# Under-rack robot for small warehouse racks

## Who and why
Warehouse operators still push loaded racks by hand. They need a low robot that drives under a rack, lifts it, carries it and sets it down. The operator runs the fleet and repairs it in its own workshop. Yearly volume: 300.

## Racks and duty
- Payload 150 kg, its centre within 50 mm of the lifting axis and up to 300 mm above the rack's underside.
- Racks up to 800 mm square, with 600 mm clear between the legs on every side and the underside 250 mm above the floor. The feet must clear the floor by 20 mm.
- The rack can keep its heading while the robot changes direction. A quarter turn takes 3 s at most.
- Up or down within 3 s.
- 1.8 m/s empty, 1.2 m/s laden.
- 4 h of mixed work between charges.

## Limits
- Turns on the spot within a circle of 750 mm.
- 60 kg at most with battery.

## Site
- Level concrete with steps up to 5 mm, mopped wet. 5 to 40 °C.
- Existing charging dock, 48 V 10 A: two sprung contacts 69 mm apart and 78 mm above the floor, with an infrared link between them at 58 mm. The tips are 10 mm wide and arrive within 20 mm sideways and 10 mm in height.

## Safety
- ISO 3691-4, with person detection to performance level d.
- Emergency stops in reach from both ends.
- No opening into the lifting mechanism wider than 4 mm, at any height.

## Service
- One technician with hand tools changes the battery, a tyre or a motor driver within 30 minutes.
- One person can push a stopped robot out of the aisle.

The designer's answer:

**What the brief fixes**

The laden robot weighs about 200 kg. The lift raises the payload and about 15 kg of its own parts: 165 × 9.81 = 1.62 kN. A load 50 mm off the axis adds a tilting moment of 150 × 9.81 × 0.05 = 74 N m.

**1. Fit the racks first**

The support pads stand 225 mm above the floor when lowered and 275 mm when raised. That leaves 25 mm under the rack on the way in and 25 mm under its feet in transit. The body is 510 mm wide and 640 mm long. Its ends are arcs about the middle, so it turns within its own length.

**2. Turn the rack on a turntable**

Mecanum wheels would also let the rack keep its heading, but they need four wheel drives and put small rollers on wet joints. Two driven wheels and a turning deck need only one small extra motor. No cable goes to the deck, so it turns without end.

**3. Let the payload press the drive wheels down**

Two drive wheels and two casters make four contacts, so something must move on an uneven floor. Sprung drive wheels lose here. The empty robot weighs 490 N, so springs can press with perhaps 300 N before the casters unload. A laden stop at 0.8 m/s² takes 160 N, a friction of 0.53.

Instead, a rocker carries both drive units and the front caster on two 20 mm pins, 95 mm ahead of the axle. Running forward, the casters touch the floor 223 mm ahead and 259 mm behind. The tyres then carry 259/354 × 128/223 = 42% of a central payload, and that stop needs a mean friction of 0.19.

The rocker tilts 2.1° each way. A step h under both drive wheels uses h/223 + 0.574h/354, so the limit is 6 mm. Polyurethane buffers end the travel, and machined bosses beside the lower ones back them up.

**4. Size the wheel drives for the laden start**

At 0.8 m/s², inertia and rolling resistance (0.02 assumed) take 160 + 39 = 199 N, or 199 × 0.0825 / 2 = 8.2 N m a wheel. Each 400 W servo with its 9:1 hub reducer gives 10.5 N m rated and 31 peak. At 1390°/s the 165 mm tyre runs at 2.0 m/s. The reducer sits inside the wheel, which runs on the reducer's own bearings. The motors still reach to 58 mm from the middle, so the lift's cheeks bridge them.

**5. Lift with a crank that rests at dead centre**

Four ball screws of 5 mm pitch would need only 1.3 N m in all before friction, but a belt must keep them in step and a brake must hold the load. A crank with a throw of 24.9 mm pulls two shafts, tied by a rod, whose four 65 mm arms raise the frame through links. Half a turn gives 50 mm. The crank stands at or within 3° of a dead centre at both ends, so nearly all the load rests on the linkage.

- Torque at mid-stroke: 1.62 kN × 24.9 mm = 40 N m before friction, against 60 rated and 120 peak.
- Connecting rod beside its bush: 1620 / (10 × 9) = 18 MPa.
- Worst arm, load 50 mm off toward a corner: 405 + 300 = 705 N. Its 14 mm key bears 705 × 65 / 10 / (14 × 2.5) = 131 MPa.
- Four 16 mm posts guide the frame in bushed cheeks, which two stays keep parallel.

**6. Drive the deck at a large radius**

A sealed crossed roller bearing, 205 mm across and 25 mm high, takes weight and tilt together. A 120-tooth gear on its outer ring meets a 20-tooth pinion. An evenly loaded 800 mm rack has an inertia of 150 × (0.8² + 0.8²) / 12 = 16 kg m². Reaching 90°/s in 1 s takes 25 N m; the drive gives 34 rated.

**7. Cast the base, form the skin**

A welded steel base with a 3 mm floor would weigh 6.2 kg in its floor alone, and every boss would be a separate piece. A 6 mm aluminium floor weighs 4.2 kg before its openings, and casting adds ribs, pads and pillars in one pour. The covers are formed ABS. A skirt on the lift frame slides in their opening with a gap of 2.5 to 3.4 mm.

**8. Match speed to what can be seen**

The front scanner is 60 mm square; an 80 mm one has no room on the ledge under the deck. At 2.0 m/s a stop at 1.2 m/s² takes 1.67 m, plus 0.2 m to respond, inside a 2.5 m field. Laden at 1.5 m/s it takes 1.56 m in a field of 2.0 m. Only a bumper guards the rear, so reverse is held to 0.05 m/s: 6.0 mm to stop when empty, within the 8 mm that the bumper yields. An 800 mm rack stands out 80 mm beyond that bumper, so the safety relay bars reverse unless the limit switches show the lift down; the robot turns under the rack instead. The rack's legs then cross the scanner's fields, so one for turning, which ends short of them, has to be worked out.

**9. Battery and cables**

The pack holds 48 V × 15 Ah = 720 Wh, or 180 W over 4 h. Rolling laden at 1.5 m/s takes 59 W. Cables to the lift frame hang in a loop of 37.5 mm radius, 7.5 times the thickest cable. Wheel motor cables leave the rocker beside its pivot, where they move little.

**Making, at 300 a year**

- Chassis: A356 sand casting, T6, with 2° draft; pads, pillars and band are milled.
- Covers, fascia, skirt and gear guard: vacuum formed ABS, because a one-sided tool suits the volume.
- Wheel arches: injection moulded, since their double wall can't be formed from sheet.
- Rocker arms, beam, lift frame: laser-cut 6061 plate, with bores that must align cut in one set-up.
- Arms, levers, lugs, crank: C45. Pins, shafts, posts: 42CrMo4, hardened and ground.
- Tread: natural rubber, cured onto an aluminium rim.
- Bought: geared motors, slewing bearing, casters, battery, drivers, safety relay, scanner, switches.

**Assembly and service**

1. Build the rocker aside with drives, front caster and pivot seats, then lower it into the chassis.
2. Fit the power board, the lift linkage and its motor.
3. Lower in the lift frame with its posts, bearing, turn drive and gear; plug the access holes under the posts and clip on the links.
4. Fit charge plate, battery plate, rear caster, battery and rear stops.
5. Fit the tray with electronics and fascia, then arches, wheels, bumpers, covers, skirt and deck.

A wheel comes off by six screws from outside. With the lift up, a cover rises 50 mm and slides out under the deck (253 mm against 260). The battery then lifts about 45 mm and slides out over the charge plate, once the cables across it are unplugged.

**Check against the brief**

The model that follows still lacks the scanner of level d with its field for turning, the inner walls at the wells, the strip under the deck's rim and the ramp for pushing. All of them hold up its release.

- Payload 150 kg: drives and lift meet it by calculation: 8.2 N m of the 10.5 rated at a wheel, and 40 of 60 at the crank before friction. Stability is to be tested. With the load 50 mm ahead, the rear caster keeps an estimated 45 N under the spring brakes; beyond that the body nods onto its buffers.
- Rack fit: met, 45 mm a side, 25 mm above, feet 25 mm clear where 20 is asked.
- Quarter turn and lift: met, about 2 s each of the 3 allowed.
- Speed: met, 2.0 and 1.5 m/s for 1.8 and 1.2.
- 4 h of work, 5 °C, and 40 °C under closed covers without a fan: to be tested.
- Turning circle: met, 640 mm within 750.
- Mass: 50 kg nominal against 60; to be confirmed by weighing.
- Steps of 5 mm: the rocker allows 6 mm. Climbing is to be tested: from a slow laden start, the front caster's 50 mm wheels need a push of about 610 × 0.75 = 460 N. The tyres then need a friction of 460 / (0.43 × 1962) = 0.55; if wet concrete gives less, larger caster wheels have to be worked out.
- Wet floor: to be tested. With an off-centre load, a stop in a bend needs an estimated friction of 0.54. If the tyres slip, the relay's limit in bends must come down. Splash walls and a cast dam shield the electronics.
- Dock: position met; the 59 × 38 mm pads allow 24 mm sideways and 14 mm in height. The infrared eye sits at 58 mm, and a 15 A fuse passes the 10 A. The bumper stands out 27 mm beyond the pads, so the tips' reach is to be tested.
- Person detection to level d: **missed**. This scanner reaches level b, and an 80 mm one doesn't fit. The front must be redrawn round one of level d: the turning circle leaves 55 mm more at each end, but the height under the deck has to be worked out. The rest of ISO 3691-4 is to be assessed.
- Emergency stops: two at each end, met without a rack. Under an 800 mm rack they sit about 150 mm inside its edge, so reach is to be tested.
- 4 mm openings: met round the centre cap, where 132 mm leaves a gap of 3 mm and 128 mm would leave 5. Round the skirt the drawn 3.4 mm bears a shift of only 0.6, so the formed parts' tolerances have to be worked out. Moulded rubber plugs shut the four 26 mm access holes under the guide posts. **Missed** in the floor at the wheel and caster wells: inner walls there, with soft lips that follow the rocker as it tilts, have to be worked out. The deck's rim also closes on the covers from 57 to 7 mm. They need a pressure-sensitive strip there, which must stop the lift within its own yield; its room has to be worked out, since the covers slide out through the same 7 mm.
- 30-minute repairs: to be tested. If the lift is dead, the deck must come off first. A wheel motor takes longer, as its screws face inboard under the tray.
- Pushing clear: to be tested on the flat, **missed** at a step. Laden, rolling takes about 39 N, but a 5 mm step about 460 N. That is too much for one person, so a loose ramp, 5 mm high and 100 mm long and still to be drawn, must come with the robot: 1962 × 0.05 + 39 = 137 N. The brake release needs a live battery; a flat one must first be woken at the charge socket.
- Weak spot: at the crank's 120 N m peak the arm keys would bear about 390 MPa, above the 340 or so at which normalised C45 yields, so the lift's driver must hold the torque below 120 × 340 / 390 = 105 N m at mid-stroke, and lower toward the dead centres, where the crank pulls harder. That torque limit has to be worked out, and then needs a test.

design.py (build123d, millimetres) builds the pieces and their assembly, and ends with product, the parts list, where each made piece names the folder of its shop programs. Its other words: bodies: what moves as one, the first standing still; joins: how the copies of a body hold; joints: a tree, each at 0 in the pose drawn; stops: copies that meet at the end of a range; loops: pins that close a linkage; couples: gears, screws, belts and cables; rolls: how it runs on the floor; cables: drawn only; order: each copy with the way it comes from, and how far; show: about six seconds of the product at work; along: threaded on before the wire is fixed; carries: the load of its use; yearly: how many are made in a year; spec: the ratings, loads, sizes and flows of such a product; drives: what moves each axis; tools: tool points with their payload. Part 1 of 5:

FILE: design.py
"""Under-rack lifting mobile robot for 150 kg. x runs along the drive axle, y forward, z up."""
import functools
import math

from build123d import *


# ---- Body: round ends about the middle, flat sides, a shoulder all round
BODY_R, BODY_W, BODY_CORNER = 309, 239, 80
BASE_Z, BAND_Z, SHOULDER_Z, LEDGE_Z, EAVE_Z, TOP_Z = 24, 59, 140, 158, 193, 203
UPPER_R, UPPER_W, UPPER_CORNER, EAVE = 298, 225, 70, 10
LEDGE_R, BROW_R, BROW_Y, REAR_FLAT = 293, 475, 222, 298
PLINTH_Z, PLINTH_R, PLINTH_W = 164, 297, 45
SEAM, GAP, BLEND, FLAT_BLEND, DIMPLE_R, DIMPLE_DEPTH, LEDGE_DIMPLE = 7, 0.5, 8, 7, 10, 3, 8
WALL, DRAFT, BOND = 3, 1, 0.1  # cover wall, its draft and the glue line
EDGE_BREAK = 0.4  # on the cut edges that a hand meets
WELL_W, WELL_REAR, WELL_FRONT, WELL_CORNERS = 133, 170, 156, (62, 52)  # opening for the lift
REAR_POSTS = [(s * x, y) for x, y in ((165, -42), (189, -178)) for s in (1, -1)]
LEDGE_POSTS = [(s * 94, 254) for s in (1, -1)]
ARCH_X, ARCH_BORE, ARCH_FACE_R, ARCH_BACK_X, ARCH_BACK_R, ARCH_WALL = 249, 90, 99, 221, 111, 2.5
ARCH_CUT_LOW, ARCH_CUT_HIGH, ARCH_SCREW, ARCH_FOOT, ARCH_LAND = 105.5, 111.5, (217, 119), 3, 1.5
ARCH_ROOT, ARCH_TIP = 1.25, 0.5  # radii at the roots of the arch's ribs and tabs, half its wall, and where its wall runs out behind the band
SPLASH_X, SPLASH_R, ARCH_TAB, ARCH_TAB_W = 200.5, 61, (191, 64), 13  # the arch's inner wall keeps the tyre's spray out, and its tabs lie on the tray
LAMP_Y, LAMP_Z, LAMP_L, LAMP_H, LAMP_CORNER = 172, 79.5, 84, 25, 6
LAMP_BOARD, LAMP_BOARD_X, LAMP_BOARD_Y, LAMP_SCREW_Y, LAMP_FLANGE_END = (64, 20), 217, 168, 27, 43
NICHE_ANGLE, NICHE_Z, NICHE_R, NICHE_FLOOR, PANEL_R = 35.5, 81, 25, 294, 290
NICHE_T, NICHE_BACK_R, NICHE_SCREW, NICHE_FOOT = 4, 32, (22, -274), 5  # it stands on two pillars of the chassis
FASCIA_W, FASCIA_TOP, FASCIA_CORNER, FASCIA_RIM, FASCIA_WALL, FASCIA_FLOOR, FACET = 210, 133, 22, 7, 2, 293, 30
BAY_TOP, BAY_W_TOP, BAY_W_LOW, NOTCH_W, NOTCH_Z = 102, 72, 90, 78, 43
FASCIA_DRAFT, FASCIA_EDGE = 1.5, 2.5
WINDOW_L, WINDOW_H, WINDOW_Z, WINDOW_SINK = 88, 24, 77, 2.5
FRONT_STOP, BUTTONS, PORTS = (36, 97), [(-39.5, 104), (-5, 104), (-22, 80)], [(-43, 100), (-8, 100)]  # along the facet, height
STOP_HOLE, BUTTON_HOLE = 22.3, 19.2  # IEC 60947-5-1 cut-out; 19 mm panel parts
STOP_H = 16  # the guard collars stand back from the bumpers by more than these yield
SCANNER_Y, SCANNER_W, SCANNER_SCREW = 260, 60, 25
CHARGE_W, CHARGE_H, CHARGE_T, CHARGE_Z, CHARGE_Y, CHARGE_SCREW = 152, 60, 12, 78, -296, (70, 25)
CONTACT_W, CONTACT_H, CONTACT_T, CONTACT_X, CONTACT_SINK, CONTACT_BEVEL, CHARGE_RECESS = 59, 38, 3, 34.5, 3, 1.5, (4.5, 4)
STUD_D, STUD_RISE, STUD_PROUD, STUD_THREAD = 9, 8, 2, 7.5  # the terminal boss of each contact stands proud of the carrier
FIXING_AT, FIXING_SHORT, FIXING_THREAD, FIXING_WASHER = (15, -6), 0.2, 5.5, 1.6  # two shorter bosses hold the contact
DOCK_EYE, DOCK_EYE_Z = (6.5, 16), 58
SILL_Y, SILL_Z = -295, 47  # the band runs in under the charge carrier
BUMPER_Z, BUMPER_H, BUMPER_OUT, BUMPER_END, CAP, CAP_ROUND, CAP_FLANGE = 34, 16, 11, 155, (12, 31, 19), 8, 3
RAIL_H, RAIL_T, RAIL_ANGLES, RAIL_CORNER_ANGLE, LEAD_Y = 10, 3, (-35, -17, 0, 17, 35), 8, 143

# ---- Deck
DECK_R, DECK_W, DECK_CORNER, DECK_Z, DECK_T, DECK_BEVEL, DECK_BORE = 295, 225, 30, 210, 10, 4, 138
PAD_T, PAD_IN_R, PAD_APEX, PAD_OUT_R, PAD_W, PAD_GAP, PAD_CORNER, PAD_BEVEL = 5, 97, 219, 470, 134, 17, 8, 3.5
PAD_STUD_D, PAD_BARB, PAD_STUD_AT = 8, 0.6, ((40, 130), (35, 200), (112, 185))  # the pads unbutton, to free the deck's screws
CENTRE_D, CENTRE_T, CENTRE_DISH, CENTRE_DEPTH, CENTRE_SCREW_R = 132, 8, 80, 2, 57
POCKET_DEPTH, POCKET_RIM, POCKET_HUB_R, POCKET_RIB, POCKET_CORNER, DECK_RECESS = 4.5, 14, 124, 12, 12, 1.5  # underside

# ---- Drive wheels
AXLE_Z, WHEEL_X, WHEEL_W, RIM_D, DISC_D = 82.5, 205, 38, 145, 136
BOSS_D, BOSS_TOP_D, BOSS_H, WHEEL_SCREW_R, DISC_RECESS = 108, 96, 12, 59, (7.5, 4)
DISC_T, DISC_SKIN, RIM_WEB, DRUM_D, DRUM_FLANGE_D = 6.5, 3, 16.5, 104, 130
DRIVE_RATIO, DRIVE_PILOT, DRIVE_SCREW_R, DRIVE_MOTOR_L = 9, 82, 48, 128

# ---- Cast chassis
FLOOR_Z, PAD_Z, RIB_Z, RIB_T, RIM_T, BAND_T, CAST_DRAFT, CAST_FILLET = 30, 34, 44, 6, 7, 5, 2, 3
WHEEL_WELL_X, WHEEL_WELL_Y, CASTER_WELL_D, ACCESS_D = 183, 101, 100, 26
CASTER_WELL_SWING = 3  # the front caster swings back with the rocker
FLOOR_PLUG = (3, 1.5, 1.2, 3.5)  # its flange beyond the access hole, the flange's thickness, its lip beyond the hole, its wall
DAM_R, DAM_TOP = 60, 62  # a wall between two pillars keeps the rear caster's spray from the board
RIB_X, CROSS_RIBS = 140, (36, 108)
FEED_W, FEED_H, RIB_ROOT = 20, 3.5, 5.5  # low bars on the floor and bevelled roots, through which the pads and the junctions are fed as they freeze
CAST_BEVEL, BEVEL_RUN = 1, 6  # where the wheel wells and the notches open through the band; it runs on through the machining stock
SPEAKER, SPEAKER_D, SPEAKER_SCREW = (0, 72), 36, 21
BOARD, BOARD_AT, BOARD_SCREW, BOARD_T, BOARD_LIFT = (70, 112), (145, -112), (30, 51), 1.6, 15
BOARD_PLUGS = {"battery": (-11, -45), "contactor": (0, -11), "pads": (15, -51), "socket": (29, -35), "converter": (29, -21), "precharge": (29, 37),
               **{f"driver {k}": (-11, 56 - 9 * k) for k in (1, 2, 3, 4)}}
LAMP_PLUG = (0, 4)
CHARGE_FOOT_SCREWS = [(-62, -266), (-32, -266)]

# ---- Casters and rocker
CASTER_X, CASTER_Y, CASTER_WHEEL_D, CASTER_W, TRAIL = 62, 241, 50, 42, 18
CASTER_H, CASTER_PLATE, CASTER_SCREW = 65, (68, 58, 5), (27, 22)
ROCKER_X, ROCKER_T, ROCKER_RING_R, ROCKER_HALF, ROCKER_FOOT, ROCKER_END = 186, 12, 57, 18, 157, 203
# The tyres carry 43% of the laden weight and 47% of the empty one. The rated load is 150 kg with its centre within 50 of the deck's axis and 300 above
# the raised pads. At 50 aside the lighter tyre keeps 264 N: it needs a friction of 0.35 for the laden stop, 0.54 for that stop in the sharpest laden bend,
# and 0.55 for a stop at the empty ramp. At 50 ahead the rear caster keeps 45 N under the spring brakes' 1.4 m/s2; past that the body nods onto its upper buffers.
PIVOT_Y, PIVOT_Z, ROCKER_TILT, PIVOT_BUSH_L, PIVOT_PLAY = 95, 96, 2.1, 15, 0.08  # the short bushes take 0.3 degrees of skew
PIVOT_HEAD = (26, 1.5)  # it passes inside the arch's splash wall
SEAT_X, SEAT_Y, SEAT_WEB, SEAT_POST, SEAT_THREAD = 159, 107, 28, 11, 9  # the post of the tray and the cover stands ahead of the pivot
SEAT_SCREW, SEAT_DOWEL, SEAT_FOOT = 40.5, 53, 61
BEAM_T, BEAM_SCREW_Y, BEAM_DOWEL_Y, BEAM_DOWEL_SEAT, BEAM_SLIP, BEAM_SLOT = 12, (173, 187), (162, 198), 6, 5.03, 7
BUFFER_POSTS, BUFFER_Z, BUFFER_D, BUFFER_GAP, BUFFER_SPACER, BUFFER_HOLE = [(s * 115, 192) for s in (1, -1)], 52, 22, 4, 40, 16
HARD_STOPS, HARD_STOP_D, HARD_STOP_GAP = [(s * 160, 190) for s in (1, -1)], 18, 5  # the beam lands on these at 2.75 degrees, before a drive meets its arch or cheek

# ---- Lift: a crank pulls two bell-crank shafts, whose four arms raise the frame by links
STROKE, ARM_L, ARM_T, ARM_HUB_R, EYE_R, ARM_X = 50, 65, 14, 16, 11, 87
SHAFT_D, SHAFT_Z, LUG_Y, LINK_L, LINK_T, LINK_R = 20, 136, 75, 36, 9, 12
KEY_W, KEY_L, KEY_SINK, KEY_RISE = 6, 14, 3.5, 2.8  # DIN 6885 key for a shaft of 20
LEVER_HUB_R, LEVER_HUB_L, LEVER_KEY_L = 18, 40, 36  # this key bears 58 MPa under the rated load and 173 at the crank's peak
PIN_D, PIN_HEAD, PIN_BUSH_D, PIN_GROOVE, PIN_GROOVE_W = 12, (16, 2), 14, 9, 1.15  # groove for DIN 6799 size 9
PRESS, PLAY, LEAD_IN = 0.03, 0.04, 0.5
CHEEK_X, CHEEK_T, CHEEK_UNDER, CHEEK_TOP, CHEEK_FOOT, FOOT_T, SHAFT_BUSH_D = 60, 25, 118, 154, 8, 10, 23
STAY_D, STAY_Y, STAY_Z, STAY_THREAD = 20, (-66, 50), 138, 13  # two stays keep the cheeks parallel under load, and seat on a wide ring round their inner countersinks
CHEEK_SCREW_Y, CHEEK_DOWEL_Y, CHEEK_SCREW_X = (-93, 159), (-72, 133), 6.5
DOWEL_SEAT, DOWEL_SLIP, DOWEL_SLOT, DOWEL_DEPTH = 8, 6.03, 8, 9
POST_Y, POST_D, POST_L, POST_SEAT, POST_BUSH_D = (-45, 90), 16, 98, 4, 18
CRANK_Y, CRANK_Z, CRANK_D, CRANK_PILOT, CRANK_SCREW_R, CRANK_SINK = -116, 86, 72, 20, 21, 8.5  # output flange of a strain wave unit of size 25
LIFT_RATIO, LIFT_PILOT, LIFT_FLANGE, LIFT_SCREW_R, LIFT_MOTOR_TURN = 120, 86, (107, 10), 48, 12  # that unit's housing
BRACKET_X, BRACKET_T, BRACKET_R, BRACKET_SCREW_Y = -27, 15, 54, (64, 78)
FRAME_Z, FRAME_T, FRAME_W, FRAME_BORE, LUG_SCREW, LUG_FLANGE = 161, 12, 104, 100, 16, 10
LIMIT_PLATE_T, LIMIT_SCREW, COLLAR_D, COLLAR_BORE, COLLAR_H, SENSE_GAP = 4, (15, 138), 24, 8.2, 12, 1
THROW = STROKE / 2
SWING = math.degrees(math.asin(THROW / ARM_L))
REACH = ARM_L * math.cos(math.radians(SWING))
SHAFT_Y = (REACH - LUG_Y, REACH + LUG_Y)
ROD_Z, ARM_END_Z = SHAFT_Z - REACH, SHAFT_Z - THROW
FAR, NEAR = (math.hypot(SHAFT_Y[0] + s * THROW - CRANK_Y, CRANK_Z - ROD_Z) for s in (1, -1))  # from the crank's axis to the lever's pin at the dead centres
CRANK_R, ROD_L, ROD_LEAN = (FAR - NEAR) / 2, (FAR + NEAR) / 2, math.degrees(math.asin((ROD_Z - CRANK_Z) / FAR))
LUG_Z, POST_X = ARM_END_Z + LINK_L, CHEEK_X + CHEEK_T / 2
FRAME_TOP, POST_END = FRAME_Z + FRAME_T, FRAME_Z + POST_SEAT - POST_L

# ---- Deck turn
RING_BORE, RING_D, RING_H, RING_IN_R, RING_OUT_R = 130, 205, 25, 72.5, 95  # sizes and hole circles of XSU 08 0168, ordered with eight M6 holes a ring
SPIGOT_T, SPIGOT_H, REGISTER_PLAY = 4, 3, 0.06  # a spigot centres the bearing on the frame, a lip the gear on the bearing
MODULE, GEAR_TEETH, PINION_TEETH, BACKLASH, TURN_RATIO, PINION_ANGLE = 2, 120, 20, 0.1, 20, -63
GEAR_W, GEAR_LIP, GEAR_WEB, GEAR_BORE, GEAR_BOSS, DECK_SCREW_R, ZERO_R = 12, 2, 6, 172, (202, 228), 108, 110
PINION_W, PINION_HUB, PINION_BORE, PINION_RECESS = 13, (24, 10), 12, (18, 3.5)
PINION_KEY, PINION_KEY_L = (4, 1.8), 14  # DIN 6885 key for a shaft of 12
MOUNT_D, MOUNT_BORE, MOUNT_FLANGE, MOUNT_H, MOUNT_LID, MOUNT_SCREW_R = 56, 51, (72, 4), 11.5, 4.5, 32
TURN_D, TURN_PILOT, TURN_SCREW_R, TURN_MOTOR_TURN = 50, 35, 22, -30  # face of a planetary reducer of size 50
GUARD_R, GUARD_NOSE_R, GUARD_LIFT, GUARD_H, GUARD_T, GUARD_DRAFT, GUARD_SCREW = 126.5, 36, 12, 19, 2, 3, (84, 78)
SKIRT_Z, SKIRT_TOP, SKIRT_T, SKIRT_GAP, SKIRT_ROOM = 150, 208, 2, 2.5, 2  # it fills the covers' well over the whole stroke, to less than a fingertip's 4
SKIRT_SCREWS, SKIRT_SPACER = [(97, 99), (-97, 99), (0, -150)], 30
GEAR_Z, GUARD_Z = FRAME_TOP + RING_H - GEAR_LIP, FRAME_TOP + GUARD_LIFT
CENTRES = MODULE * (GEAR_TEETH + PINION_TEETH) / 2
PINION_AT = (CENTRES * math.cos(math.radians(PINION_ANGLE)), CENTRES * math.sin(math.radians(PINION_ANGLE)))

# ---- Battery and electrics
VOLTS = 48
BATTERY, BATTERY_Y, BATTERY_SCREW, PLATE_T = (220, 98, 112), -221, (119, 30), 8
PILLARS = [(120, -222), (42, -183), (3, -260), (-95, -205)]
TRAY_Z, TRAY_T, TRAY_BEND, TRAY_IN_X, TRAY_IN_Y, TRAY_OUT_X, TRAY_WAIST, FLANGE_FROM, FLANGE_TO = 124, 3, 4, 129, 160, 198, 177, -57, 53
TRAY_WING, TRAY_CHEEK, TRAY_NECK = (208, -104), (211, 134), (118, 104)  # where the tray widens behind and ahead of the arches, and inward ahead of the links
DRIVER, DRIVER_X, DRIVER_Y, DRIVER_SCREW = (44, 100, 34), 155, (-110, 17), (16, 46)
MODULE_BOX, MODULE_AT, MODULE_SCREW = (66, 40, 30), {"converter": (163, 92), "io": (-163, 92), "switch": (-163, 159)}, 29
CONTACTOR, CONTACTOR_Y, CONTACTOR_SCREW, CONTACTOR_POLE, TRAY_END = (34, 54, 38), -188, 22, 8, -218
LOOP_X, LOOP_Y, LOOP_R, LOOP_Z = 43, -163, 37.5, 100  # the lift's cable loop, lowered: its moving leg, and the centre of its bend
TIE_POST, TIE_TAB, TIE_SLOT = (LOOP_X, -152), (28, 160), (3, 6)  # the loop hangs between a post under the lift frame and a tab of the tray
CONTROLLER, CONTROLLER_AT, CONTROLLER_TURN, CONTROLLER_SCREW, CONTROLLER_FOOT = (140, 44, 64), (131, 166), -20, 77, 4
RELAY, RELAY_NOSE = (45, 101, 120), (45, 36)  # width, height and depth of a configurable safety relay, and of its front between the terminals
RELAY_X, RELAY_Y, RELAY_Z, RELAY_LEAN, RELAY_TAB, RELAY_WELL = 43, 188, 144, 6, 164, (-92, 219)  # it stands through the tray, on a tab of that, and leans clear of the front lever
DIN_RAIL, DIN_WEB, DIN_T, DIN_HOOK, DIN_SCREW, END_BRACKET = (55, 35, 7.5), 27, 1, 0.7, 15, (5, 44, 34)  # top hat rail EN 60715
CAMERA, CAMERA_Y, CAMERA_SCREW, HANGER_SCREW, SHEET_T = (82, 15, 20), 272, 22, (39, 255), 2
TRUNKING, TRUNKING_WALL, FLOOR_RUN = (80, 25, 16), 1, (55, 0)
GROMMETS, GROMMET_HOLE = [(s * x, y) for x, y in ((64, 246), (145, 125.5), (145, -46.5), (192, -150)) for s in (1, -1)], 22
SEAL = 0.05  # under the panel parts' collars
TRAY_TOP, PLATE_TOP, PANEL_GRIP = TRAY_Z + TRAY_T, CASTER_H + PLATE_T, SEAL + FASCIA_WALL + TRAY_T

# ---- Screws: clearance hole, coarse pitch, head diameter
CLEAR = {3: 3.4, 4: 4.5, 5: 5.5, 6: 6.6, 8: 9}
PITCH = {3: 0.5, 4: 0.7, 5: 0.8, 6: 1, 8: 1.25}
HEAD = {3: 5.5, 4: 7, 5: 8.5, 6: 10, 8: 13}
SINK = {3: 6.8, 4: 9, 6: 13.5, 8: 18}  # for ISO 10642 heads
CLINCH, CLINCH_SHANK = {3: (4.2, 6.3, 1.5), 4: (5.4, 7.9, 2), 6: (8.75, 11, 4)}, 2.2  # self-clinching nuts: hole, body, height

UP, DOWN = (Align.CENTER, Align.CENTER, Align.MIN), (Align.CENTER, Align.CENTER, Align.MAX)
LEAN = math.tan(math.radians(DRAFT))
SIDES = (1, -1)
CORNER_AT = (BODY_W - BODY_CORNER, math.sqrt((BODY_R - BODY_CORNER) ** 2 - (BODY_W - BODY_CORNER) ** 2))


def ring_of(radius, count, start=0.0, about=(0, 0)):
    """Points evenly spaced on a circle."""
    angles = [math.radians(start + 360 * k / count) for k in range(count)]
    return [(about[0] + radius * math.cos(a), about[1] + radius * math.sin(a)) for a in angles]


def corners(dx, dy, about=(0, 0)):
    """The four corners of a rectangle, given by its half sizes."""
    return [(about[0] + sx * dx, about[1] + sy * dy) for sx in SIDES for sy in SIDES]


def level(points, z):
    return [(x, y, z) for x, y in points]


def facet(side, reach):
    """A slanted face of the fascia: x runs outward along it and y up."""
    s, c = math.sin(math.radians(FACET)), math.cos(math.radians(FACET))
    return Plane((side * reach * s, reach * c, 0), x_dir=(side * c, -s, 0), z_dir=(-s, -side * c, 0))


def on_facet(side, reach, along, z):
    """A panel part's place on a facet, with its z pointing out of the robot."""
    return Location(facet(side, reach).from_local_coords((along, z, 0))) * Rot(Z=180 - side * FACET) * Rot(X=90)


def across(x, y, z, turn=0.0, way=1):
    """A place whose z lies along the axle; its x is turned from forward toward up."""
    return Location(Plane((x, y, z), x_dir=(0, math.cos(math.radians(turn)), math.sin(math.radians(turn))), z_dir=(way, 0, 0)))


# ---- Hole patterns that two pieces share
CASTER_AT = [(CASTER_X, -CASTER_Y), (-CASTER_X, CASTER_Y)]
CASTER_SCREWS = [corners(*CASTER_SCREW, place) for place in CASTER_AT]
ARCH_SCREWS, ARCH_TABS = corners(*ARCH_SCREW), corners(*ARCH_TAB)
SEAT_SCREWS = corners(SEAT_X + CHEEK_T / 2, SEAT_SCREW, (0, SEAT_Y))
SEAT_DOWELS, FRONT_POSTS = corners(SEAT_X + CHEEK_T / 2, SEAT_DOWEL, (0, SEAT_Y)), [(s * (SEAT_X + CHEEK_T / 2), SEAT_Y + SEAT_POST) for s in SIDES]
CHEEK_SCREWS = [(s * POST_X + d * CHEEK_SCREW_X, y) for s in SIDES for y in CHEEK_SCREW_Y for d in SIDES]
CHEEK_DOWELS = [(s * POST_X, y) for s in SIDES for y in CHEEK_DOWEL_Y]
BRACKET_SCREWS = [(BRACKET_X + BRACKET_T / 2, CRANK_Y + s * y) for s in SIDES for y in BRACKET_SCREW_Y]
BRACKET_FOOT = BRACKET_SCREW_Y[1] + 7
TRAY_POSTS = REAR_POSTS + FRONT_POSTS
NICHES = [Rot(Z=s * NICHE_ANGLE) for s in SIDES]
NICHE_PILLARS = [tuple((turn * Pos(s * NICHE_SCREW[0], NICHE_SCREW[1])).position)[:2] for turn in NICHES for s in SIDES]
BEAM_SCREWS, BEAM_DOWELS = ([(s * (ROCKER_X + ROCKER_T / 2), y) for s in SIDES for y in places] for places in (BEAM_SCREW_Y, BEAM_DOWEL_Y))
BEAM_TOP, BUFFER_TOP, HARD_STOP_Z = CASTER_H + BEAM_T, BUFFER_Z + BUFFER_SPACER, CASTER_H - HARD_STOP_GAP
GUIDES = [(s * POST_X, y) for s in SIDES for y in POST_Y]
LUGS = corners(ARM_X + ARM_T / 2, LUG_Y)
LUG_SCREWS = [(x, y + s * LUG_SCREW) for x, y in LUGS for s in SIDES]
RING_SCREWS, GUARD_SCREWS = ring_of(RING_IN_R, 8, 22.5), corners(*GUARD_SCREW)
GEAR_SCREWS, DECK_SCREWS, CENTRE_SCREWS = ring_of(RING_OUT_R, 8), ring_of(DECK_SCREW_R, 8, 22.5), ring_of(CENTRE_SCREW_R, 6)
PAD_STUDS, QUARTER_TURNS = [(s * x, y) for x, y in PAD_STUD_AT for s in SIDES], [Rot(Z=90 * k) for k in range(4)]
STUD_HOLES = [turn * Pos(x, y, DECK_T) for turn in QUARTER_TURNS for x, y in PAD_STUDS]
MOUNT_SCREWS, TURN_SCREWS = ring_of(MOUNT_SCREW_R, 4, 45 + PINION_ANGLE), ring_of(TURN_SCREW_R, 4, 45)
LID_SCREWS = ring_of(TURN_SCREW_R, 4, 45 + TURN_MOTOR_TURN)
WHEEL_SCREWS, DRIVE_SCREWS = ring_of(WHEEL_SCREW_R, 6, 30), ring_of(DRIVE_SCREW_R, 6)
LIFT_SCREWS, FLANGE_HOLES = ring_of(LIFT_SCREW_R, 8, 22.5), ring_of(CRANK_SCREW_R, 8)
CRANK_DOWEL, FLANGE_TAPS = FLANGE_HOLES[4], FLANGE_HOLES[:4] + FLANGE_HOLES[5:]
CRANK_SCREWS = FLANGE_TAPS[1:]  # the tapped hole beside the crank pin stays empty
BATTERY_SCREWS = corners(*BATTERY_SCREW, (0, BATTERY_Y))
DRIVER_AT = [(s * DRIVER_X, y) for s in SIDES for y in DRIVER_Y]
CONTACTORS, CONTROLLER_PLACE = [(s * DRIVER_X, CONTACTOR_Y) for s in SIDES], Location((*CONTROLLER_AT, TRAY_TOP), CONTROLLER_TURN)
UNIT_SCREWS = [(x + s * DRIVER_SCREW[0], y + s * DRIVER_SCREW[1]) for x, y in DRIVER_AT for s in SIDES]
UNIT_SCREWS += [(x + s * MODULE_SCREW, y) for x, y in MODULE_AT.values() for s in SIDES] + corners(DRIVER_X, CONTACTOR_SCREW, (0, CONTACTOR_Y))
UNIT_SCREWS += ring_of(CONTROLLER_SCREW, 2, CONTROLLER_TURN, CONTROLLER_AT)
DIN_SCREWS, DIN_PLACE = [(s * DIN_SCREW, 0) for s in SIDES], across(RELAY_X, RELAY_Y, RELAY_Z, 180 + RELAY_LEAN, -1)
FIXINGS = [(s * FIXING_AT[0], FIXING_AT[1]) for s in SIDES]
CONTACT_STUDS, CONTACT_FIXINGS = ([(s * CONTACT_X + x, y) for s in SIDES for x, y in places] for places in ([(0, STUD_RISE)], FIXINGS))
SCANNER_SCREWS = corners(SCANNER_SCREW, SCANNER_SCREW, (0, SCANNER_Y))
HANGER_SCREWS = [(s * HANGER_SCREW[0], HANGER_SCREW[1]) for s in SIDES]
LIMIT_Z = (POST_END - COLLAR_H + 3, POST_END + STROKE - 3)


def rail_places(out):
    """The seven screws of the front bumper rail, so far outside the band; z points outward."""
    arc = [Rot(Z=a) * Pos(0, BODY_R + out, BUMPER_Z) * Rot(X=-90) for a in RAIL_ANGLES]
    x, y = CORNER_AT
    return arc + [Pos(s * x, y) * Rot(Z=s * RAIL_CORNER_ANGLE) * across(s * (BODY_CORNER + out), 0, BUMPER_Z, way=s) for s in SIDES]


# ================================================================ Shapes that several pieces use

def rounded(points):
    """A polygon from (x, y) or (x, y, corner radius)."""
    with BuildSketch() as outline:
        with BuildLine():
            Polyline([p[:2] for p in points], close=True)
        make_face()
        for x, y, radius in (p for p in points if len(p) == 3):
            fillet(outline.vertices().sort_by_distance((x, y, 0))[0], radius)
    return outline.sketch


def both_sides(half):
    """A symmetric list of corners from its right half."""
    return half + [(-p[0], *p[1:]) for p in reversed(half)]


def half_section(points):
    """The section of a round piece from (radius, z) or (radius, z, chamfer)."""
    with BuildSketch(Plane.XZ) as outline:
        with BuildLine():
            Polyline([p[:2] for p in points], close=True)
        make_face()
        for r, z, size in (p for p in points if len(p) == 3):
            chamfer(outline.vertices().sort_by_distance((r, z, 0))[0], size)
    return outline.sketch


def drill_depth(d, thread):
    return thread + 3 * PITCH[d]


def tapped(d, thread):
    """A blind tapped hole from the origin along -z, with its core hole."""
    core, depth = (d - PITCH[d]) / 2, drill_depth(d, thread)
    with BuildPart() as hole:
        revolve(half_section([(0, 0), (d / 2, 0), (d / 2, -thread), (core, -thread), (core, -depth), (0, -depth - core * math.tan(math.radians(20)))]), Axis.Z)
    return hole.part


def fitted_bore(d, depth, through=True):
    """A reamed or bored seat from the origin along -z, with a lead-in."""
    with BuildPart() as hole:
        revolve(half_section([(0, 0), (d / 2 + LEAD_IN, 0), (d / 2, -LEAD_IN), (d / 2, -depth), (0, -depth - (0 if through else d / 2 * math.tan(math.radians(20))))]), Axis.Z)
    return hole.part


def eye_outline(length, big, small):
    """Two round ends joined by their tangents."""
    lean = (big - small) / length
    rise = math.sqrt(1 - lean ** 2)
    with BuildSketch() as outline:
        with BuildLine():
            ThreePointArc((big * lean, big * rise), (-big, 0), (big * lean, -big * rise))
            ThreePointArc((length + small * lean, -small * rise), (length + small, 0), (length + small * lean, small * rise))
            for s in SIDES:
                Line((big * lean, s * big * rise), (length + small * lean, s * small * rise))
        make_face()
    return outline.sketch


def quarter_bend(thickness, radius, start, end):
    """A sheet's bend that leaves y = 0 toward +y and turns down; the sheet's underside is z = 0."""
    with BuildPart() as part:
        with BuildSketch(Plane.YZ.offset(start)):
            with Locations((0, -radius)):
                Circle(radius + thickness)
                Circle(radius, mode=Mode.SUBTRACT)
                Rectangle(radius + thickness, radius + thickness, align=Align.MIN, mode=Mode.INTERSECT)
        extrude(amount=end - start)
    return part.part


# ================================================================ Skin

def plan(radius, half_width, corner, z=0.0, apex=None):
    """The body's outline at a height: two arcs, two flat sides and four round corners."""
    apex = apex or radius
    with BuildSketch(Plane.XY.offset(z)) as outline:
        Rectangle(2 * half_width, 2 * apex + 2)
        for way in SIDES:
            with Locations((0, way * (apex - radius))):
                Circle(radius, mode=Mode.INTERSECT)
        fillet([v for v in outline.vertices() if abs(abs(v.X) - half_width) < 0.01], corner)
    return outline.sketch


def tiers(rows, wall, blends=()):
    """A solid through rows of (z, end radius, half width, corner radius, apex), a wall inside them, with its creases blended."""
    rises = [math.atan2(a[2] - b[2] + a[4] - b[4], 2 * (b[0] - a[0])) for a, b in zip(rows, rows[1:])]
    sections, creases = [], []
    for (z, radius, half_width, corner, apex), below, above in zip(rows, [rises[0], *rises], [*rises, math.pi / 2]):
        mitre = wall / math.cos((above - below) / 2)
        inset, drop = mitre * math.cos((above + below) / 2), mitre * math.sin((above + below) / 2)
        sections.append(plan(radius - inset, half_width - inset, corner - inset, z - drop, apex - inset))
        creases.append((z - drop, above > below))
    with BuildPart() as part:
        loft(sections, ruled=True)
        for (z, outward), blend in zip(creases, blends):
            if blend:
                fillet(part.edges().filter_by(lambda e: abs((e @ 0).Z - z) + abs((e @ 1).Z - z) < 0.01), blend - wall if outward else blend + wall)
    return part.part


def skirt_row(z, inset=0.0):
    inset += (z - BAND_Z) * LEAN
    return z, BODY_R - inset, BODY_W - inset, BODY_CORNER - inset, BODY_R - inset


def upper_row(z, radius, apex):
    inset = EAVE if z == TOP_Z else (z - EAVE_Z) * LEAN
    return z, radius - inset, UPPER_W - inset, UPPER_CORNER - inset, apex - inset


@functools.cache
def skirt(inset):
    """The wall below the shoulder, carried on up and down."""
    return tiers([skirt_row(BASE_Z, inset), skirt_row(LEDGE_Z, inset)], 0)


def dimples(places, z, wall, depth=DIMPLE_DEPTH):
    """Screw recesses in a level face."""
    grow = wall * math.tan(math.atan2(depth, 2) / 2)
    with BuildPart() as part:
        with Locations(level(places, z - depth - wall)):
            Cone(DIMPLE_R - 2 + grow, DIMPLE_R + 2 + grow, 2 * depth, align=UP)
    return part.part


@functools.cache
def rear_skin(wall=0.0):
    rows = [skirt_row(NOTCH_Z), skirt_row(SHOULDER_Z), *(upper_row(z, UPPER_R, UPPER_R) for z in (LEDGE_Z, EAVE_Z, TOP_Z))]
    with BuildPart() as part:
        add(tiers(rows, wall, (0, BLEND, BLEND, BLEND, BLEND)))
        split(bisect_by=Plane((0, wall - REAR_FLAT, BAND_Z), z_dir=(0, 1, -LEAN)))
        flat = part.faces().filter_by(GeomType.PLANE).sort_by(Axis.Y)[0]
        fillet([e for e in flat.edges() if e.center().Z > NOTCH_Z + 1], FLAT_BLEND - wall)
        split(bisect_by=Plane.XZ.offset(-2 * SEAM))
        add(dimples(REAR_POSTS, TOP_Z, wall), mode=Mode.SUBTRACT)
    return part.part


def plinth(wall):
    """The scanner's plinth, which rises out of the front ledge."""
    rows = ((SHOULDER_Z + 6, PLINTH_R + 4, PLINTH_W + 30, 24), (PLINTH_Z, PLINTH_R, PLINTH_W, 14))
    with BuildPart() as part:
        loft([plan(radius - wall * 0.8, half_width - wall * 0.3, corner - wall * 0.5, z - wall) for z, radius, half_width, corner in rows], ruled=True)
        if not wall:
            fillet(part.edges().group_by(Axis.Z)[-1], WALL)
    return part.part


@functools.cache
def front_skin(wall=0.0):
    lower = [skirt_row(NOTCH_Z), skirt_row(SHOULDER_Z), (LEDGE_Z, LEDGE_R, UPPER_W - GAP, UPPER_CORNER, LEDGE_R)]
    with BuildPart() as part:
        add(tiers(lower, wall, (0, BLEND)))
        add(tiers([upper_row(z, BROW_R, BROW_Y) for z in (SHOULDER_Z, EAVE_Z, TOP_Z)], wall, (0, BLEND, BLEND)))
        add(plinth(wall))
        split(bisect_by=Plane.XZ.offset(2 * SEAM), keep=Keep.BOTTOM)
        add(dimples(FRONT_POSTS, TOP_Z, wall), mode=Mode.SUBTRACT)
        add(dimples(LEDGE_POSTS, LEDGE_Z, wall, LEDGE_DIMPLE), mode=Mode.SUBTRACT)
        if not wall:
            fillet([e for e in part.edges().filter_by(GeomType.CIRCLE) if e.is_closed and abs(e.center().Z - LEDGE_Z) < 0.01], WALL - 1)
    return part.part


def arch_cut():
    """The covers' opening round a wheel arch, in y and z: wider where the wall steps in, straight below the axle so that they lift off."""
    low, high = [(math.sqrt(r ** 2 - (z - AXLE_Z) ** 2), z) for r, z in ((ARCH_CUT_LOW, SHOULDER_Z - 5), (ARCH_CUT_HIGH, LEDGE_Z - 4))]
    with BuildSketch() as outline:
        with BuildLine():
            Polyline([(ARCH_CUT_LOW, AXLE_Z), (ARCH_CUT_LOW, NOTCH_Z), (-ARCH_CUT_LOW, NOTCH_Z), (-ARCH_CUT_LOW, AXLE_Z)])
            ThreePointArc(high, (0, AXLE_Z + ARCH_CUT_HIGH), (-high[0], high[1]))
            for s in SIDES:
                RadiusArc((s * low[0], low[1]), (s * ARCH_CUT_LOW, AXLE_Z), s * ARCH_CUT_LOW)
                Line((s * low[0], low[1]), (s * high[0], high[1]))
        make_face()
    return outline.sketch


def lamp_outline(end, grow=0.0):
    with BuildSketch() as outline:
        with Locations((end * LAMP_Y, LAMP_Z)):
            RectangleRounded(LAMP_L + 2 * grow, LAMP_H + 2 * grow, LAMP_CORNER + grow)
    return outline.sketch


def niche_outline(radius):
    with BuildSketch() as outline:
        with Locations((0, NICHE_Z - NICHE_R)):
            SlotCenterToCenter(2 * NICHE_R, 2 * radius, rotation=90)
    return outline.sketch


def well_outline(inset=0.0):
    rear, front = WELL_CORNERS
    return rounded(both_sides([(WELL_W - inset, inset - WELL_REAR, rear - inset), (WELL_W - inset, WELL_FRONT - inset, front - inset)]))


def charge_opening():
    return rounded(both_sides([(CHARGE_W / 2 + GAP, NOTCH_Z), (CHARGE_W / 2 + GAP, CHARGE_Z + CHARGE_H / 2 + GAP, 5 + GAP)]))


def fascia_opening():
    return rounded(both_sides([(FASCIA_W + GAP, NOTCH_Z), (FASCIA_W + GAP, FASCIA_TOP + GAP, FASCIA_CORNER + GAP)]))


def scanner_opening():
    with BuildSketch() as outline:
        with Locations((0, SCANNER_Y)):
            RectangleRounded(SCANNER_W + 2 * GAP, SCANNER_W + 2 * GAP, 4 + GAP)
    return outline.sketch


def cover(skin, end, posts):
    """What both covers share: the formed wall, trimmed round the lift, the arches and the lamps."""
    with BuildPart() as part:
        add(skin())
        add(skin(WALL), mode=Mode.SUBTRACT)
        split(bisect_by=Plane((0, end * SEAM, 0), z_dir=(0, end, 0)))
        split(bisect_by=Plane.XY.offset(BAND_Z + GAP))
        extrude(Plane.XY.offset(EAVE_Z) * well_outline(), 2 * EAVE, dir=(0, 0, 1), mode=Mode.SUBTRACT)
        for s in SIDES:
            for outline in (arch_cut(), lamp_outline(end)):
                extrude(Plane.YZ.offset(s * WHEEL_X) * outline, BODY_W, dir=(s, 0, 0), mode=Mode.SUBTRACT)
        with Locations(posts):
            Hole(CLEAR[6] / 2 + 0.2)
    return part.part


def make_rear_cover():
    with BuildPart() as part:
        add(cover(rear_skin, -1, REAR_POSTS))
        extrude(Plane.XZ * charge_opening(), BODY_R + 1, dir=(0, -1, 0), mode=Mode.SUBTRACT)
        for s in SIDES:
            wall = Plane.XZ.rotated((0, 0, s * NICHE_ANGLE))
            extrude(wall * niche_outline(NICHE_R), BODY_R + 1, dir=wall.z_dir, mode=Mode.SUBTRACT)
    return part.part


def make_front_cover():
    with BuildPart() as part:
        add(cover(front_skin, 1, FRONT_POSTS + LEDGE_POSTS))
        extrude(Plane.XZ * fascia_opening(), BODY_R + 1, dir=(0, 1, 0), mode=Mode.SUBTRACT)
        extrude(Plane.XY.offset(SHOULDER_Z + 10) * scanner_opening(), 20, mode=Mode.SUBTRACT)
    return part.part


def fascia_outline():
    return rounded(both_sides([(NOTCH_W - 1, NOTCH_Z + GAP, 3), (NOTCH_W - 1, BAND_Z + GAP, 3), (FASCIA_W, BAND_Z + GAP, 4), (FASCIA_W, FASCIA_TOP, FASCIA_CORNER)]))


@functools.cache
def fascia_form(wall=0.0):
    """The fascia's face: a rim on the body's curve round the switch pocket and the camera bay, and the window's recess."""
    rim, low, parting = FASCIA_RIM, BAND_Z + GAP + FASCIA_RIM, Plane.XZ.offset(-PANEL_R)
    pocket = rounded(both_sides([(BAY_W_TOP + 6, BAY_TOP + rim + 1, 16), (BAY_W_LOW + 8, low, 8), (FASCIA_W - rim, low, 5), (FASCIA_W - rim, FASCIA_TOP - rim, FASCIA_CORNER - rim)]))
    bay = rounded(both_sides([(BAY_W_LOW + 12, BASE_Z + 6, 4), (BAY_W_TOP, BAY_TOP, 9)]))
    floor = [facet(1, PANEL_R - wall).from_local_coords((t, 0, 0)) for t in (0, 100)]
    knee = floor[0] + (floor[1] - floor[0]) * ((FASCIA_FLOOR - wall - floor[0].Y) / (floor[1].Y - floor[0].Y))
    with BuildPart() as relief:
        for outline in (pocket, bay):
            plug = extrude(Plane.XZ.offset(-BODY_R - 1) * (offset(outline, wall, mode=Mode.PRIVATE) if wall else outline), 100, dir=(0, -1, 0), mode=Mode.PRIVATE).solid()
            add(plug.draft(plug.faces().filter_by(Axis.Y, reverse=True), parting, FASCIA_DRAFT))
        extrude(rounded(both_sides([(floor[1].X, 0), (floor[1].X, floor[1].Y), (knee.X, knee.Y, 60 - wall)])), TOP_Z, dir=(0, 0, 1), mode=Mode.SUBTRACT)
        floors, walls = ([e for f in relief.faces() if (f.normal_at().Y < -0.5) == low for e in f.edges()] for low in (True, False))
        fillet([e for e in floors if e in walls], FASCIA_EDGE + wall)
    with BuildPart() as part:
        with Locations((0, 0, BASE_Z)):
            Cone(skirt_row(BASE_Z, wall)[1], skirt_row(LEDGE_Z, wall)[1], LEDGE_Z - BASE_Z, align=UP)
        split(bisect_by=Plane.XZ.offset(-BROW_Y + 20), keep=Keep.BOTTOM)
        add(relief.part, mode=Mode.SUBTRACT)
        if not wall:
            face = part.faces().filter_by(GeomType.CONE).sort_by(SortBy.AREA)[-1]
            fillet([e for w in face.inner_wires() for e in w.edges()], FASCIA_EDGE)
        extrude(Plane.XZ.offset(wall + WINDOW_SINK - FASCIA_FLOOR) * window_outline(1 + 0.4 * wall), WINDOW_SINK, dir=(0, 1, 0), taper=-45, mode=Mode.SUBTRACT)
    return part.part


def panel_holes(side):
    """(along the facet, height, diameter): buttons on the left, service ports on the right."""
    return [(*FRONT_STOP, STOP_HOLE), *((*p, BUTTON_HOLE) for p in (PORTS if side > 0 else BUTTONS))]


def window_outline(grow=0.0):
    with BuildSketch() as outline:
        with Locations((0, WINDOW_Z)):
            SlotOverall(WINDOW_L + 2 * grow, WINDOW_H + 2 * grow)
    return outline.sketch


def make_fascia():
    with BuildPart() as part:
        add(fascia_form())
        add(fascia_form(FASCIA_WALL), mode=Mode.SUBTRACT)
        extrude(Plane.XZ.offset(-BROW_Y + 10) * fascia_outline(), 110, dir=(0, 1, 0), mode=Mode.INTERSECT)
        extrude(Plane.XZ * window_outline(-3), BODY_R, dir=(0, 1, 0), mode=Mode.SUBTRACT)
        for s in SIDES:
            for along, z, d in panel_holes(s):
                with Locations(on_facet(s, PANEL_R, along, z)):
                    Cylinder(d / 2, 3 * FASCIA_WALL, mode=Mode.SUBTRACT)
    return part.part


def make_camera_window():
    with BuildPart() as part:
        with BuildSketch():
            SlotOverall(WINDOW_L, WINDOW_H)
        extrude(amount=SHEET_T)
    return part.part


ROUND_THE_AXLE = Plane((0, 0, 0), x_dir=(1, 0, 0), z_dir=(0, 1, 0))
ARCH_END = Plane((ARCH_BACK_X, 0, BASE_Z - AXLE_Z), z_dir=(-4 * LEAN, 0, 1))
ARCH_LIP = ARCH_BORE - (ARCH_X - SPLASH_X - ARCH_WALL) * LEAN


def arch_moulding():
    """About the axle, on the +x side; it leaves its mould along x."""
    w, (x, y) = ARCH_WALL, ARCH_SCREW
    channel = [(ARCH_BACK_X, ARCH_BACK_R - w), (ARCH_X - w, ARCH_FACE_R - 1.7), (ARCH_X - w, ARCH_BORE + w), (SPLASH_X, ARCH_LIP + w, ARCH_ROOT + w)]
    splash = [(SPLASH_X, SPLASH_R - 1), (SPLASH_X + w, SPLASH_R - 1), (SPLASH_X + w, ARCH_LIP, ARCH_ROOT)]
    with BuildPart() as ribs:
        with BuildSketch(Plane.YZ.offset(ARCH_X)):
            with Locations((0, PAD_Z + ARCH_FOOT / 2 - AXLE_Z)):
                Rectangle(2 * y + 14, ARCH_FOOT + 0.5)
        extrude(amount=x - 7 - ARCH_X, taper=0.57)
        revolve(ROUND_THE_AXLE * rounded([(WHEEL_X, ARCH_LIP + 1), (ARCH_X - 1, ARCH_BORE + 1), (ARCH_X - 1, ARCH_FACE_R - 1), (x + 7, ARCH_BACK_R - w), (x + 7, 2 * y), (WHEEL_X, 2 * y)]), Axis.X, mode=Mode.INTERSECT)
    with BuildPart() as part:
        revolve(ROUND_THE_AXLE * rounded([*splash, (ARCH_X, ARCH_BORE, 1), (ARCH_X, ARCH_FACE_R, 2), (ARCH_BACK_X + ARCH_LAND, ARCH_BACK_R - ARCH_LAND * LEAN), (ARCH_BACK_X, ARCH_BACK_R), *channel]), Axis.X)
        split(bisect_by=ARCH_END)
        with BuildSketch(Plane.YZ.offset(WHEEL_X)):  # over the chassis band
            with Locations([(s * (WHEEL_WELL_Y + 18.5), BAND_Z - 18.5 - AXLE_Z) for s in SIDES]):
                Rectangle(40, 40)
        extrude(amount=BODY_W + GAP - WHEEL_X, taper=DRAFT, mode=Mode.SUBTRACT)
        fillet(part.edges(Select.NEW).sort_by(SortBy.LENGTH)[-4:].sort_by(Axis.X)[:2].sort_by(Axis.Y), ARCH_TIP)
        with BuildSketch(Plane.YZ.offset(SPLASH_X)):  # round the reducer, open below
            with Locations((0, -SPLASH_R)):
                SlotCenterToCenter(2 * SPLASH_R, 2 * SPLASH_R, rotation=90)
        extrude(amount=w, taper=-2 * DRAFT, mode=Mode.SUBTRACT)
        with BuildSketch(Plane.YZ.offset(SPLASH_X)):
            with Locations([(s * ARCH_TAB[1], TRAY_TOP + ARCH_FOOT / 2 - AXLE_Z) for s in SIDES]):
                RectangleRounded(ARCH_TAB_W, ARCH_FOOT + 0.1, 1)
        extrude(amount=ARCH_TAB[0] - 7 - SPLASH_X, taper=0.57)
        fillet(part.edges(Select.LAST).group_by(Axis.X)[-1].sort_by(Axis.Z).sort_by(Axis.Y), ARCH_ROOT)
        add(ribs.part)
        fillet(part.edges(Select.NEW).filter_by_position(Axis.X, x + 7 + GAP, ARCH_X).sort_by(Axis.Z).sort_by(Axis.Y), ARCH_ROOT)
    return part.part


ARCH_HOLES = [(x, s * y, z + ARCH_FOOT - AXLE_Z) for (x, y), z in ((ARCH_SCREW, PAD_Z), (ARCH_TAB, TRAY_TOP)) for s in SIDES]


def make_wheel_arch():
    with BuildPart() as part:
        add(arch_moulding())
        with Locations(ARCH_HOLES):
            Cylinder(CLEAR[4] / 2, 3 * ARCH_FOOT, mode=Mode.SUBTRACT)
    return part.part


def make_light_strip():
    """The diffuser in the seam between the covers, with a channel for its LED tape. It follows their eave, and ends blunt over the arch's crown."""
    end, foot = ARCH_BACK_X + ARCH_LAND, AXLE_Z + ARCH_BACK_R + GAP
    section = rounded([(WELL_W, TOP_Z), (UPPER_W - EAVE, TOP_Z, BLEND), (end, EAVE_Z + UPPER_W - end), (end, foot), (ARCH_BACK_X, foot), (UPPER_W - EAVE - 2, TOP_Z - 5), (WELL_W, TOP_Z - 5)])
    with BuildPart() as part:
        extrude(Plane.XZ * section, SEAM - BOND, both=True)
        with Locations((WELL_W + 40, 0, TOP_Z - 5)):
            Box(76, 6, 2, align=UP, mode=Mode.SUBTRACT)
    return part.part


LENS_BACK = Plane.YZ.offset(LAMP_BOARD_X - 12)


def lens_hollow():
    with BuildPart() as hollow:
        extrude(LENS_BACK * lamp_outline(1, -2), 40, taper=DRAFT)
        add(skirt(1.5), mode=Mode.INTERSECT)
    return hollow.part


def corner_lens():
    """The lens of the front right lamp, with a flange behind the cover and two bosses for its board; it leaves its mould along x."""
    with BuildPart() as flange:
        extrude(LENS_BACK * lamp_outline(1, 3.5), 40, taper=-DRAFT)
        add(skirt(WALL + BOND), mode=Mode.INTERSECT)
        split(bisect_by=Plane(Pos(*CORNER_AT) * Rot(Z=LAMP_FLANGE_END) * Rot(X=90)))
    with BuildPart() as part:
        extrude(LENS_BACK * lamp_outline(1), 40, taper=DRAFT)
        add(flange.part)
        add([skirt(WALL + BOND + 2), lens_hollow()], mode=Mode.SUBTRACT)
        with Locations([across(LAMP_BOARD_X + BOARD_T, LAMP_BOARD_Y + s * LAMP_SCREW_Y, LAMP_Z) for s in SIDES]):
            Cone(2.2, 2.2 + 24 * LEAN, 24, align=UP)
            Cone(1, 0.9, 8, align=UP, mode=Mode.SUBTRACT)
        add(skirt(-GAP), mode=Mode.INTERSECT)
    return part.part


def make_right_lens():
    return corner_lens()


def make_left_lens():
    with BuildPart() as part:
        add(mirror(corner_lens(), Plane.YZ, mode=Mode.PRIVATE))
    return part.part

def make_stop_niche():
    """The recess of a rear emergency stop, facing -y; two braced feet take a blow on the button into the chassis."""
    (x, y), back, foot = NICHE_SCREW, NICHE_T - NICHE_FLOOR, CASTER_H + NICHE_FOOT
    with BuildPart() as part:
        extrude(Plane.XZ.offset(NICHE_FLOOR) * niche_outline(NICHE_R - 1), 25)
        add(skirt(0), mode=Mode.INTERSECT)
        extrude(Plane.XZ.offset(NICHE_FLOOR) * niche_outline(NICHE_R - 3), 25, mode=Mode.SUBTRACT)
        extrude(Plane.XZ.offset(NICHE_FLOOR) * niche_outline(NICHE_BACK_R), -NICHE_T)
        split(bisect_by=Plane.XY.offset(BAND_Z + GAP))
        for s in SIDES:
            pad = rounded([(s * (x - 7), back), (s * NICHE_BACK_R, back), (s * NICHE_BACK_R, y + 6, 6), (s * (x - 7), y + 6, 2)])
            extrude(Plane.XY.offset(CASTER_H) * pad, NICHE_FOOT, dir=(0, 0, 1))
            extrude(Plane.YZ.offset(s * NICHE_BACK_R) * rounded([(back, foot), (y, foot), (y, foot + 1), (back, NICHE_Z)]), WALL, dir=(-s, 0, 0))
        with Locations([(s * x, y, foot) for s in SIDES]):
            Hole(CLEAR[6] / 2 + 0.2, NICHE_FOOT)
        with Locations(Plane.XZ.offset(NICHE_FLOOR)):
            with Locations((0, NICHE_Z)):
                Hole(STOP_HOLE / 2, NICHE_T)
    return part.part


def charge_pockets(grow=0.0):
    with BuildSketch() as outline:
        with Locations([(s * CONTACT_X, 0) for s in SIDES]):
            RectangleRounded(CONTACT_W + 2 * grow, CONTACT_H + 2 * grow, 4 + grow)
    return outline.sketch


def dock_eye_opening():
    with BuildSketch() as outline:
        with Locations((0, DOCK_EYE_Z - CHARGE_Z)):
            RectangleRounded(*DOCK_EYE, 2)
    return outline.sketch


def charge_recesses():
    """Round the screws' heads, open to the corners."""
    r, (x, y) = CHARGE_RECESS[0], CHARGE_SCREW
    with BuildSketch() as outline:
        with Locations(corners(x + r, y + r)):
            RectangleRounded(4 * r, 4 * r, r)
    return outline.sketch


def make_charge_carrier():
    """Back on z = 0."""
    with BuildPart() as part:
        with BuildSketch():
            RectangleRounded(CHARGE_W, CHARGE_H, 5)
            with Locations(CONTACT_STUDS + CONTACT_FIXINGS):
                Circle(STUD_D / 2 + 0.25, mode=Mode.SUBTRACT)
            with Locations(corners(*CHARGE_SCREW)):
                Circle(CLEAR[4] / 2, mode=Mode.SUBTRACT)
        extrude(amount=CHARGE_T)
        extrude(Plane.XY.offset(CHARGE_T) * charge_pockets(0.2), -CONTACT_SINK - CONTACT_T, mode=Mode.SUBTRACT)
        chamfer([e for w in part.faces().sort_by(Axis.Z)[-1].inner_wires() if w.length > CONTACT_W for e in w.edges()], CONTACT_BEVEL)
        extrude(Plane.XY.offset(CHARGE_T) * charge_recesses(), -CHARGE_RECESS[1], mode=Mode.SUBTRACT)
        extrude(dock_eye_opening(), CHARGE_T, mode=Mode.SUBTRACT)
    return part.part


CONTACT_FLOOR = CHARGE_T - CONTACT_SINK - CONTACT_T
CONTACT_BOSSES = [([(0, STUD_RISE)], CONTACT_FLOOR + STUD_PROUD, STUD_THREAD), (FIXINGS, CONTACT_FLOOR - FIXING_SHORT, FIXING_THREAD)]  # places, height, thread


def make_charge_pad():
    """The contact's back on z = 0, its bosses below."""
    with BuildPart() as part:
        with BuildSketch():
            RectangleRounded(CONTACT_W, CONTACT_H, 4)
        extrude(amount=CONTACT_T)
        for places, height, thread in CONTACT_BOSSES:
            with Locations([Pos(x, y, -height) * Rot(X=180) for x, y in places]):
                Cylinder(STUD_D / 2, height, align=DOWN)
                add(tapped(4, thread), mode=Mode.SUBTRACT)
    return part.part


def bumper_path(out, end):
    """The line round the front of the band, so far outside it, from y = end on the right to the left."""
    with BuildSketch() as half:
        add(plan(BODY_R + out, BODY_W + out, BODY_CORNER + out))
        split(bisect_by=Plane.XZ.offset(-end), keep=Keep.BOTTOM)
    return Wire(half.edges().sort_by(Axis.Y)[1:])


def make_bumper_rail():
    with BuildPart() as part:
        with BuildSketch(Plane.XZ.offset(-BUMPER_END - 1)):
            with Locations((BODY_W + RAIL_T / 2, BUMPER_Z)):
                Rectangle(RAIL_T, RAIL_H)
        sweep(path=bumper_path(0, BUMPER_END + 1))
        with Locations(rail_places(RAIL_T + 0.2)):
            CounterSinkHole(CLEAR[3] / 2, SINK[3] / 2 + 0.2, RAIL_T + 1, 90)
    return part.part


def make_bumper():
    """Safety edge of D section, with a channel for its rail."""
    with BuildPart() as part:
        with BuildSketch(Plane.XZ.offset(-BUMPER_END)):
            with Locations((BODY_W, BUMPER_Z)):
                SlotOverall(2 * BUMPER_OUT, BUMPER_H)
                Rectangle(BUMPER_OUT, BUMPER_H, align=(Align.MAX, Align.CENTER), mode=Mode.SUBTRACT)
                Rectangle(2 * RAIL_T, RAIL_H, mode=Mode.SUBTRACT)
        sweep(path=bumper_path(0, BUMPER_END))
    return part.part


def make_bumper_cap():
    """Back on x = 0, the bumper's end on y = 0; the edge's lead leaves through its bore and back."""
    with BuildPart() as part:
        Box(*CAP, align=(Align.MIN, Align.MAX, Align.CENTER))
        fillet(part.edges().filter_by(Axis.Y).group_by(Axis.X)[-1], CAP_ROUND)
        with Locations((0, -CAP[1], 0)):
            Box(CAP[0], CAP_FLANGE, CAP[2], align=(Align.MIN, Align.MIN, Align.CENTER))
        with Locations((CAP[0] / 2, 0, 0)):
            Cylinder(4, 2 * CAP[1], rotation=(90, 0, 0), mode=Mode.SUBTRACT)
        with Locations((0, LEAD_Y - BUMPER_END, 0)):
            Box(CAP[0], 14, 7, mode=Mode.SUBTRACT)
    return part.part


# ================================================================ Deck

def deck_pockets():
    diagonal = math.degrees(math.acos((DECK_W - POCKET_RIM) / (DECK_R - POCKET_RIM)))
    with BuildSketch() as outline:
        Circle(DECK_R - POCKET_RIM)
        Rectangle(2 * (DECK_W - POCKET_RIM), 2 * DECK_R, mode=Mode.INTERSECT)
        Circle(POCKET_HUB_R, mode=Mode.SUBTRACT)
        for angle in (0, diagonal, 90, -diagonal):
            Rectangle(2 * DECK_R, POCKET_RIB, rotation=angle, mode=Mode.SUBTRACT)
        fillet(outline.vertices(), POCKET_CORNER)
    return outline.sketch


def make_deck():
    with BuildPart() as part:
        extrude(plan(DECK_R, DECK_W, DECK_CORNER), DECK_T)
        chamfer(part.edges().group_by(Axis.Z)[-1], DECK_BEVEL)
        with Locations((0, 0, DECK_T)):
            CounterSinkHole(DECK_BORE / 2, DECK_BORE / 2 + DECK_BEVEL - 1, counter_sink_angle=90)
        extrude(deck_pockets(), POCKET_DEPTH, dir=(0, 0, 1), mode=Mode.SUBTRACT)
        Cylinder(GEAR_BOSS[1] / 2 + 0.15, DECK_RECESS, align=UP, mode=Mode.SUBTRACT)
        bore = part.edges().filter_by_position(Axis.Z, DECK_RECESS, DECK_RECESS).sort_by(SortBy.LENGTH)[0]
        chamfer([*part.edges().group_by(Axis.Z)[0], bore], EDGE_BREAK)
        with Locations(level(DECK_SCREWS, DECK_T)):
            CounterSinkHole(CLEAR[6] / 2, SINK[6] / 2, counter_sink_angle=90)
        with Locations(STUD_HOLES):
            CounterSinkHole(PAD_STUD_D / 2, PAD_STUD_D / 2 + LEAD_IN, counter_sink_angle=90)
    return part.part


def make_deck_pad():
    """The front pad; the others are the same, a quarter turn apart."""
    start, r, floor = PAD_GAP * math.sqrt(2), PAD_STUD_D / 2, POCKET_DEPTH - DECK_T
    with BuildPart() as stud:
        revolve(half_section([(0, 0), (r, 0), (r, floor), (r + PAD_BARB, floor), (r + PAD_BARB, floor - 0.5), (r - 1, floor - 3.5), (0, floor - 3.5)]), Axis.Z)
    with BuildPart() as part:
        with BuildSketch() as outline:
            add(rounded([(0, start), (PAD_W, PAD_W + start), (PAD_W, DECK_R), (-PAD_W, DECK_R), (-PAD_W, PAD_W + start)]))
            with Locations((0, PAD_APEX - PAD_OUT_R)):
                Circle(PAD_OUT_R, mode=Mode.INTERSECT)
            Circle(PAD_IN_R, mode=Mode.SUBTRACT)
            fillet(outline.vertices(), PAD_CORNER)
        extrude(amount=PAD_T, dir=(0, 0, 1))
        chamfer(part.edges().group_by(Axis.Z)[-1], PAD_BEVEL)
        with Locations(PAD_STUDS):
            add(stud.part)
    return part.part


def make_centre_cap():
    r, dish = CENTRE_D / 2, CENTRE_DISH / 2
    with BuildPart() as part:
        revolve(half_section([(0, 0), (r, 0, LEAD_IN), (r, CENTRE_T, LEAD_IN), (dish, CENTRE_T), (dish - 1, CENTRE_T - CENTRE_DEPTH), (0, CENTRE_T - CENTRE_DEPTH)]), Axis.Z)
        with Locations(level(CENTRE_SCREWS, CENTRE_T)):
            CounterSinkHole(CLEAR[3] / 2, SINK[3] / 2, counter_sink_angle=90)
    return part.part


# ================================================================ Chassis

def chassis_pads():
    """The outlines of the machined pads."""
    pads = [(x, y, 17, 17) for x, y in REAR_POSTS + ARCH_SCREWS + CHARGE_FOOT_SCREWS]
    pads += [(x, y, 10, 10) for x, y in corners(*BOARD_SCREW, BOARD_AT)] + [(*SPEAKER, 52, 52)]
    for s in SIDES:
        pads += [(s * (SEAT_X + CHEEK_T / 2 - 2), SEAT_Y, 27, 2 * SEAT_FOOT + 2), (s * POST_X, -82, 27, 40), (s * POST_X, 144, 27, 48), (BRACKET_X + BRACKET_T / 2, CRANK_Y + s * sum(BRACKET_SCREW_Y) / 2, 17, 32)]
    with BuildSketch() as outline:
        for x, y, dx, dy in pads:
            with Locations((x, y)):
                Circle(dx / 2) if dx == dy < 30 else RectangleRounded(dx, dy, 4)
    return outline.sketch


def flared(outline, z, root=0.0):
    """Hollows of the casting from a height upward, widened by the draft, with a fillet at the root."""
    with BuildPart() as part:
        extrude(Plane.XY.offset(z) * outline, CASTER_H - z, dir=(0, 0, 1))
        for solid in part.solids():
            add(solid.draft(solid.faces().filter_by(Axis.Z, reverse=True), Plane.XY.offset(z), -CAST_DRAFT))
        if root:
            fillet(part.edges().group_by(Axis.Z)[0], root)
    return part.part
